We sell a household tilt-head stand mixer and need a wire whip for it, to beat egg whites, cream and light sauces.
It will be sold with the mixer and as a spare.

1. Volume is 100,000 a year. It is a middle-priced accessory: cost counts, but not ahead of a long life.
2. It must beat air through the whole batch, middle and edge, for up to 12 egg whites or 1 litre of cream. Stiff cream loads it with up to 1 N·m, and no wire may stay bent.
3. It hangs on the mixer's 12.7 mm shaft, which turns clockwise seen from above. One 4.8 mm pin stands out of the shaft's side by up to 6.35 mm, and the shaft runs on 15 mm below the pin's centre. A sprung washer presses down on whatever is fitted. It sits 8 mm above the pin's centre when free and can be pushed up to 16 mm.
4. One hand fits and removes it, without tools, in a quarter turn or less. It must take a push of at least 3 mm against the spring to release it.
5. The wires that sweep the bowl's floor must reach 145 mm below the washer, within 1 mm. The swept width must be 105 to 135 mm.
6. Play on the shaft may move the bottom end by 1 mm to either side at most.
7. Mass is under 220 g.
8. It goes in the dishwasher. Nothing may chip or flake, water must drain, and a brush must reach every surface that food touches.
9. A 200 N pull on any wire, where it is fixed, must not loosen it.
10. No wire may break within one million turns.
11. The maker is a metalworking shop. Its wire bender only bends and cuts; anything else done to a wire is a separate, paid step.

**Design reasoning**

**What the cream does to a wire**

The torque sets the wire. If 1 N·m is shared evenly by the legs of six loops, each of the twelve legs carries 83 N·mm. On an outer leg, 59 mm from the axis, that is 1.4 N. The outer wires move fastest and meet the most cream, so I take 3 N at the shoulder, about double. The shoulder is 61 mm along the leg from the point where the wire leaves the hub. In 2 mm wire the stress there is 3 × 61 / 0.785 = 233 MPa.

Soft 304 yields at about 210 MPa, so it would stay bent. Hard-drawn 301 spring wire yields at about 1350 MPa. It also has to survive assembly, as shown below. At 1.6 mm the same load gives 455 MPa and 2.4 times the deflection. At 2.4 mm the wires gain 20 g for strength I don't need. I choose 2 mm.

**Six loops that must cross on one axis**

Every loop passes through the axis at the bottom, so the wires have to be stacked. Six full-size loops would also leave the middle of the batch uncut. I use two wide outer loops, square to each other, and four narrower ones inside them. The inner loops are 84, 86, 88 and 90 mm wide. Their tips cross the axis at 124, 128, 132 and 136 mm, which leaves 2 mm between neighbouring wires.

Eight loops would beat more air, but the gap between neighbouring wires at the hub would drop from 7.5 mm to about 5 mm, which is harder to clean. They would also add two bent wires and four joints.

The two outer loops need care. If both had plain tips, they would sit a wire's thickness apart, at 144 and 146 mm at best, which uses up the whole band and leaves nothing for bending errors. So one loop gets a small hump at its tip and the other passes under it. The humped loop then reaches 144.5 mm and the cross loop 145 mm. A hump 1.5 mm high would rest on the cross loop and steady it, but raw egg could stay behind where they touch. I make it 3.5 mm high, which parts the two wires by 2 mm and leaves another 2 mm up to the lowest inner loop. The hump's centre-line radius is 4.5 mm, which leaves 3.5 mm inside, or 1.75 wire diameters.

Both outer loops run straight from the hub at 45 degrees, turn down at an 18 mm shoulder and measure 120 mm over the wire. All six loops are flat chains of straights and tangent arcs, so the bender makes each from its own program. Hard wire springs back a lot: I estimate that a 57 mm arc must be formed at about 34 mm, to be proved on the first pieces.

**Holding twelve wire ends**

Welding would soften the hard-drawn wire exactly where its stress is highest. Clamping the ends between a plug and a ring adds pieces and a seam that holds food. I drill twelve blind holes in a one-piece hub, 2.05 mm in diameter and 30 degrees apart, and stake each wire.

The holes follow the legs at 45 degrees. Opposite holes lean toward each other, so a loop has to be sprung open to go in and cannot simply drop out. Each end must spread by 6.9 mm to reach its hole's mouth. I estimate up to 500 MPa in the wire while this is done, which only hard wire stands.

The hub's skirt is a cone parallel to the holes, so each hole lies under an even 1.35 mm wall. A ball-ended punch sinks a dimple 0.5 mm deep over each wire and drives the wall into a notch 1.5 mm long and 0.2 mm deep. The lug's shear area is 1.5 × 1.2 = 1.8 mm², good for about 540 N at 300 MPa. The notch's shoulder is only 0.16 mm², and I estimate that the lug is ploughed off it at about 330 N. The bender can't make the notch or the small lead-in chamfer on the end, so these are ground separately, and the loops are then passivated.

Under the rim, a bevel lies within 8 degrees of square to the holes, so that the drill starts without wandering.

**Hooking onto the pin**

The pin reaches 12.7 mm from the axis. A closed track inside the neck would need a neck of about 32 mm and would hide food. I keep the neck at 28 mm and let the track break through its side. An entry groove, 5.5 mm wide, comes down from the top. A window milled in the back of the neck lays the groove open and forms the passage, the lip and the seat. The 34 mm flange stays closed across the groove, with 2.5 × 5 mm of steel.

The user pushes up, turns the whip 60 degrees anticlockwise seen from above, and lets go. The spring pushes the hub down, and the pin rises into the seat about 10 mm under the top. Getting it back under the lip takes a push of about 4 mm. The shaft drives the pin against the closed end, so torque keeps the joint shut. At a mean radius of 9.5 mm the pin's force is 1000 / 9.5 = 105 N, which is little for solid steel.

The bore is 12.8 mm and runs right through, so it drains. The shaft is guided at both ends of a 24 mm span. With 0.1 mm of clearance, the bottom end can move about 0.55 mm to either side.

**The hub's metal and blank**

Bare aluminium would be lighter, but dishwasher detergent attacks it and a coating could flake. Annealed 304 needs no coat and is ductile enough to stake. A plain 40 mm cylinder with this bore would weigh 258 g before its track is cut, so the neck saves needed mass as well as giving the fingers a grip.

I turn the hub from 40 mm bar. More than half becomes chips: 288 g of bar for a hub of about 135 g. A cast or forged blank would still need its bore and holes machined, and at this size I expect it to cost more than the bar. After milling and drilling, the hub is tumbled, polished and passivated. Nothing is bought in except bar, wire and the sealant for the wire roots.

**Building the cage from the inside out**

The hub sits upside down in a nest. The inner loops go in by hand, shortest first, so that each lies over the one before. The humped loop follows, then the cross loop, whose tip lies in the hump without touching it. With all ends seated, a ring of punches makes the twelve dimples. The cage is trued, checked on a master shaft, washed and dried. A food-grade sealant, which isn't in the model yet, is then to be run into the gap round each wire root, wiped flush and left to cure before the whip is boxed.

**Check against the brief**

1. Volume and price: neither is shown. The whip is not costed, and the time for the hand work at 100,000 a year must be worked out before release. Springing in six loops by hand is the labour I accept for a one-piece hub.
2. Batch: beating performance is to be tested. Torque: met, 233 MPa against about 1350 MPa.
3. Shaft, pin and washer: met. The pin has 0.7 mm of play across the track, and the washer is pushed to about 14.4 mm at most. A production mixer should be measured before tools are cut.
4. Fitting and release: met, with a 60 degree turn and a push of at least 3.6 mm.
5. Reach and width: met as drawn, with 144.5 and 145 mm for the two outer loops and 120 mm across. The humped loop may come out at most 0.5 mm shorter than drawn, so the bender's errors must be measured on the first pieces and its program corrected to hold that.
6. Play: met, 0.55 mm.
7. Mass: met, 180 g.
8. Washing: there is no coating, the bore drains and a brush reaches the whole pin track. It also passes between the outer loops, whose centre lines cross the axis at 140 and 144 mm: 4 mm less one wire's thickness leaves 2 mm, as between the inner loops. Unsealed, the twelve wire roots would have up to 0.05 mm of gap, where raw egg and water could stay behind, so they are to be filled with a food-grade sealant, which must still be chosen and added to the model. The roots meet the target only if the sealant stays whole. Its hold on flexing wires in the dishwasher and the cross loop's steadiness without the hump's support are to be tested. The dimples are also punched after passivation, so their resistance to the dishwasher is to be tested.
9. Pull of 200 N: to be tested. The estimate of 330 N leaves some margin, but it depends on how well the lug fills the notch.
10. One million turns: to be tested, with attention to the wires where they leave the hub.
11. Maker's limits: met, at the price of extra steps on each loop to grind its ends and passivate it.

design.py (build123d, millimetres) builds the pieces and their assembly, and ends with product, the parts list, where each made piece names the folder of its shop programs. Its other words: bodies: what moves as one, the first standing still; joins: how the copies of a body hold; flexible: thin and springy; order: each copy with the way it comes from, and how far; show: about six seconds of the product at work; stands: false if it is held, hung or bolted down; mounted: what a wall, door or bench holds; set: formed after fitting; spins: how it spins; part_of: the larger machine; yearly: how many are made in a year; spec: the ratings, loads, sizes and flows of such a product.

FILE: design.py
"""Six-wire whip for a tilt-head stand mixer: a polished stainless hub with six wire loops staked into its skirt.

Every piece has its origin in the middle of the hub's top face, and depths are measured down from there.
"""
from math import acos, atan2, cos, degrees, dist, radians, sin, tan

from build123d import *

HEIGHT = 145
HUB_STEEL = "stainless steel 304"  # annealed, so that it can be staked
WIRE_STEEL = "stainless spring steel 301"  # hard-drawn spring wire, EN 10270-3 1.4310-NS
WIRE_D = 2
LEG_ANGLE = 45  # of the wires' legs and the skirt's cone, from the axis

# Hub
HUB_H, FOOT_D = 29, 31
FLANGE_D, FLANGE_H, EDGE_R = 34, 5, 0.3
NECK_D, NECK_DEPTH, FILLET_R = 28, 19, 1
SKIRT_D = 40.6  # over the sharp corner; the rounded rim is 39.5 across

# Bayonet, for the mixer's 12.7 (1/2 inch) beater shaft with one 4.8 (3/16 inch) pin, which stands out by 6.35 (1/4 inch) at most
BORE_D, LEAD_IN = 12.8, 0.5  # through bore with chamfered mouths
TRACK_W, TRACK_REACH = 5.5, 14.5  # width of the pin's track, and the entry groove's reach from the axis
SEAT_DEPTH = 10  # of the seat's centre, which lies toward the hub's own +y
LIP, LIP_W, LIP_R = 4, 4, 1  # how far the pin dips under the lip to reach the seat; the lip's width and corners
LOCK_TURN = 60  # from the entry groove to the seat
WINDOW_FLOOR = 3.5  # from the axis; so deep that no skin is left over the entry groove

# Wire joints
ENDS = 12
HOLE_INSET = 2.4  # from the skirt's cone to the wire's axis
HOLE_D, HOLE_DEPTH, DRILL_POINT = 2.05, 10, 118  # the wire holes as drilled
DIMPLE_AT, DIMPLE_DEPTH, PUNCH_R = 5, 0.5, 1.5  # from the rim up the cone; made by a ball-ended punch
SWELL_D, SWELL_H, SWELL_R = 2.4, 0.15, 1  # the ring of metal that rises round a dimple
NOTCH_L, NOTCH_DEPTH = 1.5, 0.2  # a square-shouldered notch in each wire end; the punch drives the hole's wall into it as a lug
END_CHAMFER = 0.2  # leads a wire into its hole

# Outer loops, on the wire's centre line: depth of the tip, radii of flank and tip, height of the hump
OUTER_W, SHOULDER_R, HUMP_H, HUMP_R = 118, 18, 3.5, 4.5
BRUSH_GAP = 2  # between the outer loops where they cross
CROSS_DEPTH = HEIGHT - WIRE_D / 2
CROSS = (CROSS_DEPTH, 120, 14, 0)
HUMPED = (CROSS_DEPTH - WIRE_D - BRUSH_GAP + HUMP_H, 105, 9, HUMP_H)  # the hump stands clear of the cross loop's tip

# Inner loops, on the wire's centre line: depth of the tip and radius of the belly
INNER_A, INNER_B, INNER_C, INNER_D = (124, 57), (128, 59), (132, 62), (136, 64)
TIP_R = 32

SIN, COS = sin(radians(LEG_ANGLE)), cos(radians(LEG_ANGLE))
PITCH = 360 / ENDS
RIM_DEPTH = NECK_DEPTH + (SKIRT_D - NECK_D) / 2 * COS / SIN
TRACK_R = TRACK_W / 2
ENTRY_ANGLE, ENTRY_L = 90 + LOCK_TURN, TRACK_REACH - TRACK_R
PASSAGE_DEPTH = SEAT_DEPTH + LIP
LIP_DEPTH, ENTRY_DEPTH = PASSAGE_DEPTH - TRACK_R, PASSAGE_DEPTH + TRACK_R
# Where a wire leaves the hub, under the rim: z runs out along the wire, x toward the dimple.
MOUTH = Plane((SKIRT_D / 2, 0, -RIM_DEPTH), x_dir=(COS, 0, SIN), z_dir=(SIN, 0, -COS)) * Pos(-HOLE_INSET, 0, 0)
WIRE_END = MOUTH * Pos(0, 0, -HOLE_DEPTH)
END_R, _, END_Z = WIRE_END.position
DIMPLE = MOUTH * Pos(HOLE_INSET - DIMPLE_DEPTH + PUNCH_R, 0, -DIMPLE_AT)
SWELL = MOUTH * Pos(HOLE_INSET + SWELL_H - SWELL_R, 0, -DIMPLE_AT) * Rot(0, 90, 0)
NOTCH = MOUTH * Pos(WIRE_D / 2 - NOTCH_DEPTH, 0, -DIMPLE_AT) * Rot(0, 90, 0)  # its floor
HOLE_END = WIRE_END * Pos((HOLE_D - WIRE_D) / 2, 0, 0)  # the lug presses the wire against the far side of its hole


def wire_hole(staked):
    """The room for one wire end: as drilled, or with the lug that stands in the wire's notch."""
    r = HOLE_D / 2
    with BuildPart() as hole:
        with BuildSketch(HOLE_END * Rot(90, 0, 0)):
            Polygon((0, -r / tan(radians(DRILL_POINT / 2))), (r, 0), (r, HOLE_DEPTH), (0, HOLE_DEPTH), align=None)
        revolve(axis=Axis(HOLE_END))
        if staked:
            with BuildSketch(NOTCH):
                Rectangle(NOTCH_L, WIRE_D)
            extrude(amount=r, mode=Mode.SUBTRACT)
    return hole.part


def make_hub(staked=True):
    hole = wire_hole(staked)
    with BuildPart() as hub:
        with BuildSketch(Plane.XZ) as profile:
            Polygon((BORE_D / 2, 0), (BORE_D / 2, -HUB_H), (FOOT_D / 2, -HUB_H), (SKIRT_D / 2, -RIM_DEPTH),
                    (NECK_D / 2, -NECK_DEPTH), (NECK_D / 2, -FLANGE_H), (FLANGE_D / 2, -FLANGE_H), (FLANGE_D / 2, 0), align=None)
            for d, radius in ((SKIRT_D, FILLET_R), (NECK_D, FILLET_R), (FLANGE_D, EDGE_R)):
                fillet([v for v in profile.vertices() if abs(v.X - d / 2) < 1e-6], radius)
        revolve(axis=Axis.Z)
        # Entry groove for the pin
        with BuildSketch():
            with PolarLocations(ENTRY_L / 2, 1, ENTRY_ANGLE):
                SlotCenterToCenter(ENTRY_L, TRACK_W)
        extrude(amount=-ENTRY_DEPTH, mode=Mode.SUBTRACT)
        underside, *_, top = hub.faces().filter_by(Plane.XY).sort_by(Axis.Z)
        chamfer(top.inner_wires().edges() + underside.inner_wires().edges(), LEAD_IN)
        # A window in the back of the neck lays the groove open and forms passage, lip and seat
        with BuildSketch(Plane.XZ.offset(-WINDOW_FLOOR)) as window:
            with Locations((-TRACK_R - LIP_W, -FLANGE_H)):
                RectangleRounded(FLANGE_D / 2, ENTRY_DEPTH - FLANGE_H, TRACK_R, align=Align.MAX)
            with Locations((-ENTRY_L / 2, -PASSAGE_DEPTH)):
                SlotCenterToCenter(ENTRY_L, TRACK_W)
            with Locations((0, -SEAT_DEPTH - LIP / 2)):
                SlotCenterToCenter(LIP, TRACK_W, rotation=90)
            fillet([v for v in window.vertices() if abs(v.Y + LIP_DEPTH) < 1e-6], LIP_R)
        extrude(amount=-FLANGE_D / 2, mode=Mode.SUBTRACT)
        # Wire holes, each staked by a dimple over it
        with PolarLocations(0, ENDS):
            if staked:
                with Locations(SWELL):
                    Torus(SWELL_D / 2, SWELL_R)
                with Locations(DIMPLE):
                    Sphere(PUNCH_R, mode=Mode.SUBTRACT)
            add(hole, mode=Mode.SUBTRACT)
    return hub.part


def outer_bends(depth, flank_r, tip_r, hump):
    """From a wire's end to the axis: the straight leg's length, and each bend as (radius, degrees inward)."""
    leg = (OUTER_W / 2 - SHOULDER_R * (1 - COS) - END_R) / SIN
    rise = acos(1 - hump / (tip_r + HUMP_R))
    shoulder = (OUTER_W / 2 - SHOULDER_R, END_Z - leg * COS - SHOULDER_R * SIN)
    tip = ((tip_r + HUMP_R) * sin(rise), tip_r - depth)
    # The flank is tangent to shoulder and tip, so their three centres form a triangle of known sides.
    a, b, c = flank_r - SHOULDER_R, flank_r - tip_r, dist(shoulder, tip)
    lean = degrees(atan2(shoulder[1] - tip[1], tip[0] - shoulder[0]) + acos((a * a + c * c - b * b) / (2 * a * c))) - 180
    flank = degrees(acos((a * a + b * b - c * c) / (2 * a * b)))
    bends = [(SHOULDER_R, LEG_ANGLE + lean), (flank_r, flank), (tip_r, 90 - lean - flank + degrees(rise))]
    return leg, bends + ([(HUMP_R, -degrees(rise))] if hump else [])


def inner_bends(depth, belly_r):
    """The same for an egg-shaped loop, whose belly is tangent to the leg and the tip."""
    tip = (WIRE_END.inverse() * Pos(0, 0, TIP_R - depth)).position  # the tip's centre, seen from the wire's end
    belly = acos((belly_r + tip.X) / (belly_r - TIP_R))
    leg = tip.Z - (belly_r - TIP_R) * sin(belly)
    return leg, [(belly_r, degrees(belly)), (TIP_R, LEG_ANGLE + 90 - degrees(belly))]


def loop(leg, bends):
    """One wire, bent in the XZ plane."""
    with BuildPart() as wire:
        with BuildLine(Plane.XZ):
            last = PolarLine(WIRE_END.position, leg, LEG_ANGLE - 90)
            for radius, angle in bends:
                last = JernArc(last @ 1, last % 1, radius, -angle)
        with BuildSketch(WIRE_END):
            Circle(WIRE_D / 2)
        sweep()
        chamfer(wire.faces().filter_by(GeomType.PLANE).sort_by(Axis.Z)[-1].edges(), END_CHAMFER)
        with BuildSketch(NOTCH):
            Rectangle(NOTCH_L, WIRE_D)
        extrude(amount=WIRE_D / 2, mode=Mode.SUBTRACT)
        mirror(about=Plane.YZ)
    return wire.part


def make_humped_loop():
    return loop(*outer_bends(*HUMPED))


def make_cross_loop():
    return loop(*outer_bends(*CROSS))


def make_inner_loop_a():
    return loop(*inner_bends(*INNER_A))


def make_inner_loop_b():
    return loop(*inner_bends(*INNER_B))


def make_inner_loop_c():
    return loop(*inner_bends(*INNER_C))


def make_inner_loop_d():
    return loop(*inner_bends(*INNER_D))


if __name__ == "__main__":
    TOP = (0, 0, HEIGHT)
    assembly = Compound(children=[
        Location(TOP, -PITCH) * make_hub(),  # Hub-1
        Location(TOP) * make_humped_loop(),  # Humped loop-1
        Location(TOP, 3 * PITCH) * make_cross_loop(),  # Cross loop-1
        Location(TOP, 4 * PITCH) * make_inner_loop_a(),  # Inner loop A-1
        Location(TOP, 5 * PITCH) * make_inner_loop_b(),  # Inner loop B-1
        Location(TOP, PITCH) * make_inner_loop_c(),  # Inner loop C-1
        Location(TOP, 2 * PITCH) * make_inner_loop_d(),  # Inner loop D-1
    ])

LOOPS = ["Inner loop A", "Inner loop B", "Inner loop C", "Inner loop D", "Humped loop", "Cross loop"]  # shortest first
product = {
    "name": "Six-wire whip for a stand mixer",
    "yearly": 100000,
    "part_of": "stand mixer",
    "pieces": {
        "Hub": {"folder": "hub", "material": HUB_STEEL, "finish": "polished stainless steel", "set": True},
        **{name: {"folder": name.lower().replace(" ", "_"), "material": WIRE_STEEL, "finish": "stainless steel", "flexible": True}
           for name in LOOPS},
    },
    "bodies": {"whip": ["Hub-1", *[f"{name}-1" for name in LOOPS]]},
    "joins": [["Hub-1", f"{name}-1", "stake"] for name in LOOPS],
    "order": [{"put": ["Hub-1"]}, *[{"put": [f"{name}-1"], "from": [0, 0, -1], "travel": 40} for name in LOOPS]],
    "stands": False,
    "mounted": ["Hub-1"],  # it hangs by its bayonet on the mixer's shaft, whose spring keeps the pin in the seat
    "spins": {"axis": [0, 0, -1], "at": [0, 0, 0]},  # the shaft turns it clockwise from above, and also carries it round the bowl
    "show": [{"move": {"spin": 1080}, "seconds": 6, "steady": True}],
    "spec": {
        "size": [OUTER_W + WIRE_D, OUTER_W + WIRE_D, HEIGHT],
        "grams": 180,
        "loads": [
            # An outer leg's share of 1 N m in stiff cream, which is spread along the leg and stands here at its shoulder
            {"on": "Humped loop-1", "newtons": 3, "way": [0, 1, 0], "at": [OUTER_W / 2, 0, HEIGHT / 2]},
            {"on": "Cross loop-1", "newtons": 3, "way": [-1, 0, 0], "at": [0, OUTER_W / 2, HEIGHT / 2]},
            # The pull test on a staked end
            {"on": "Humped loop-1", "newtons": 200, "way": [SIN, 0, -COS], "at": list(MOUTH.position + (0, 0, HEIGHT))},
        ],
    },
}
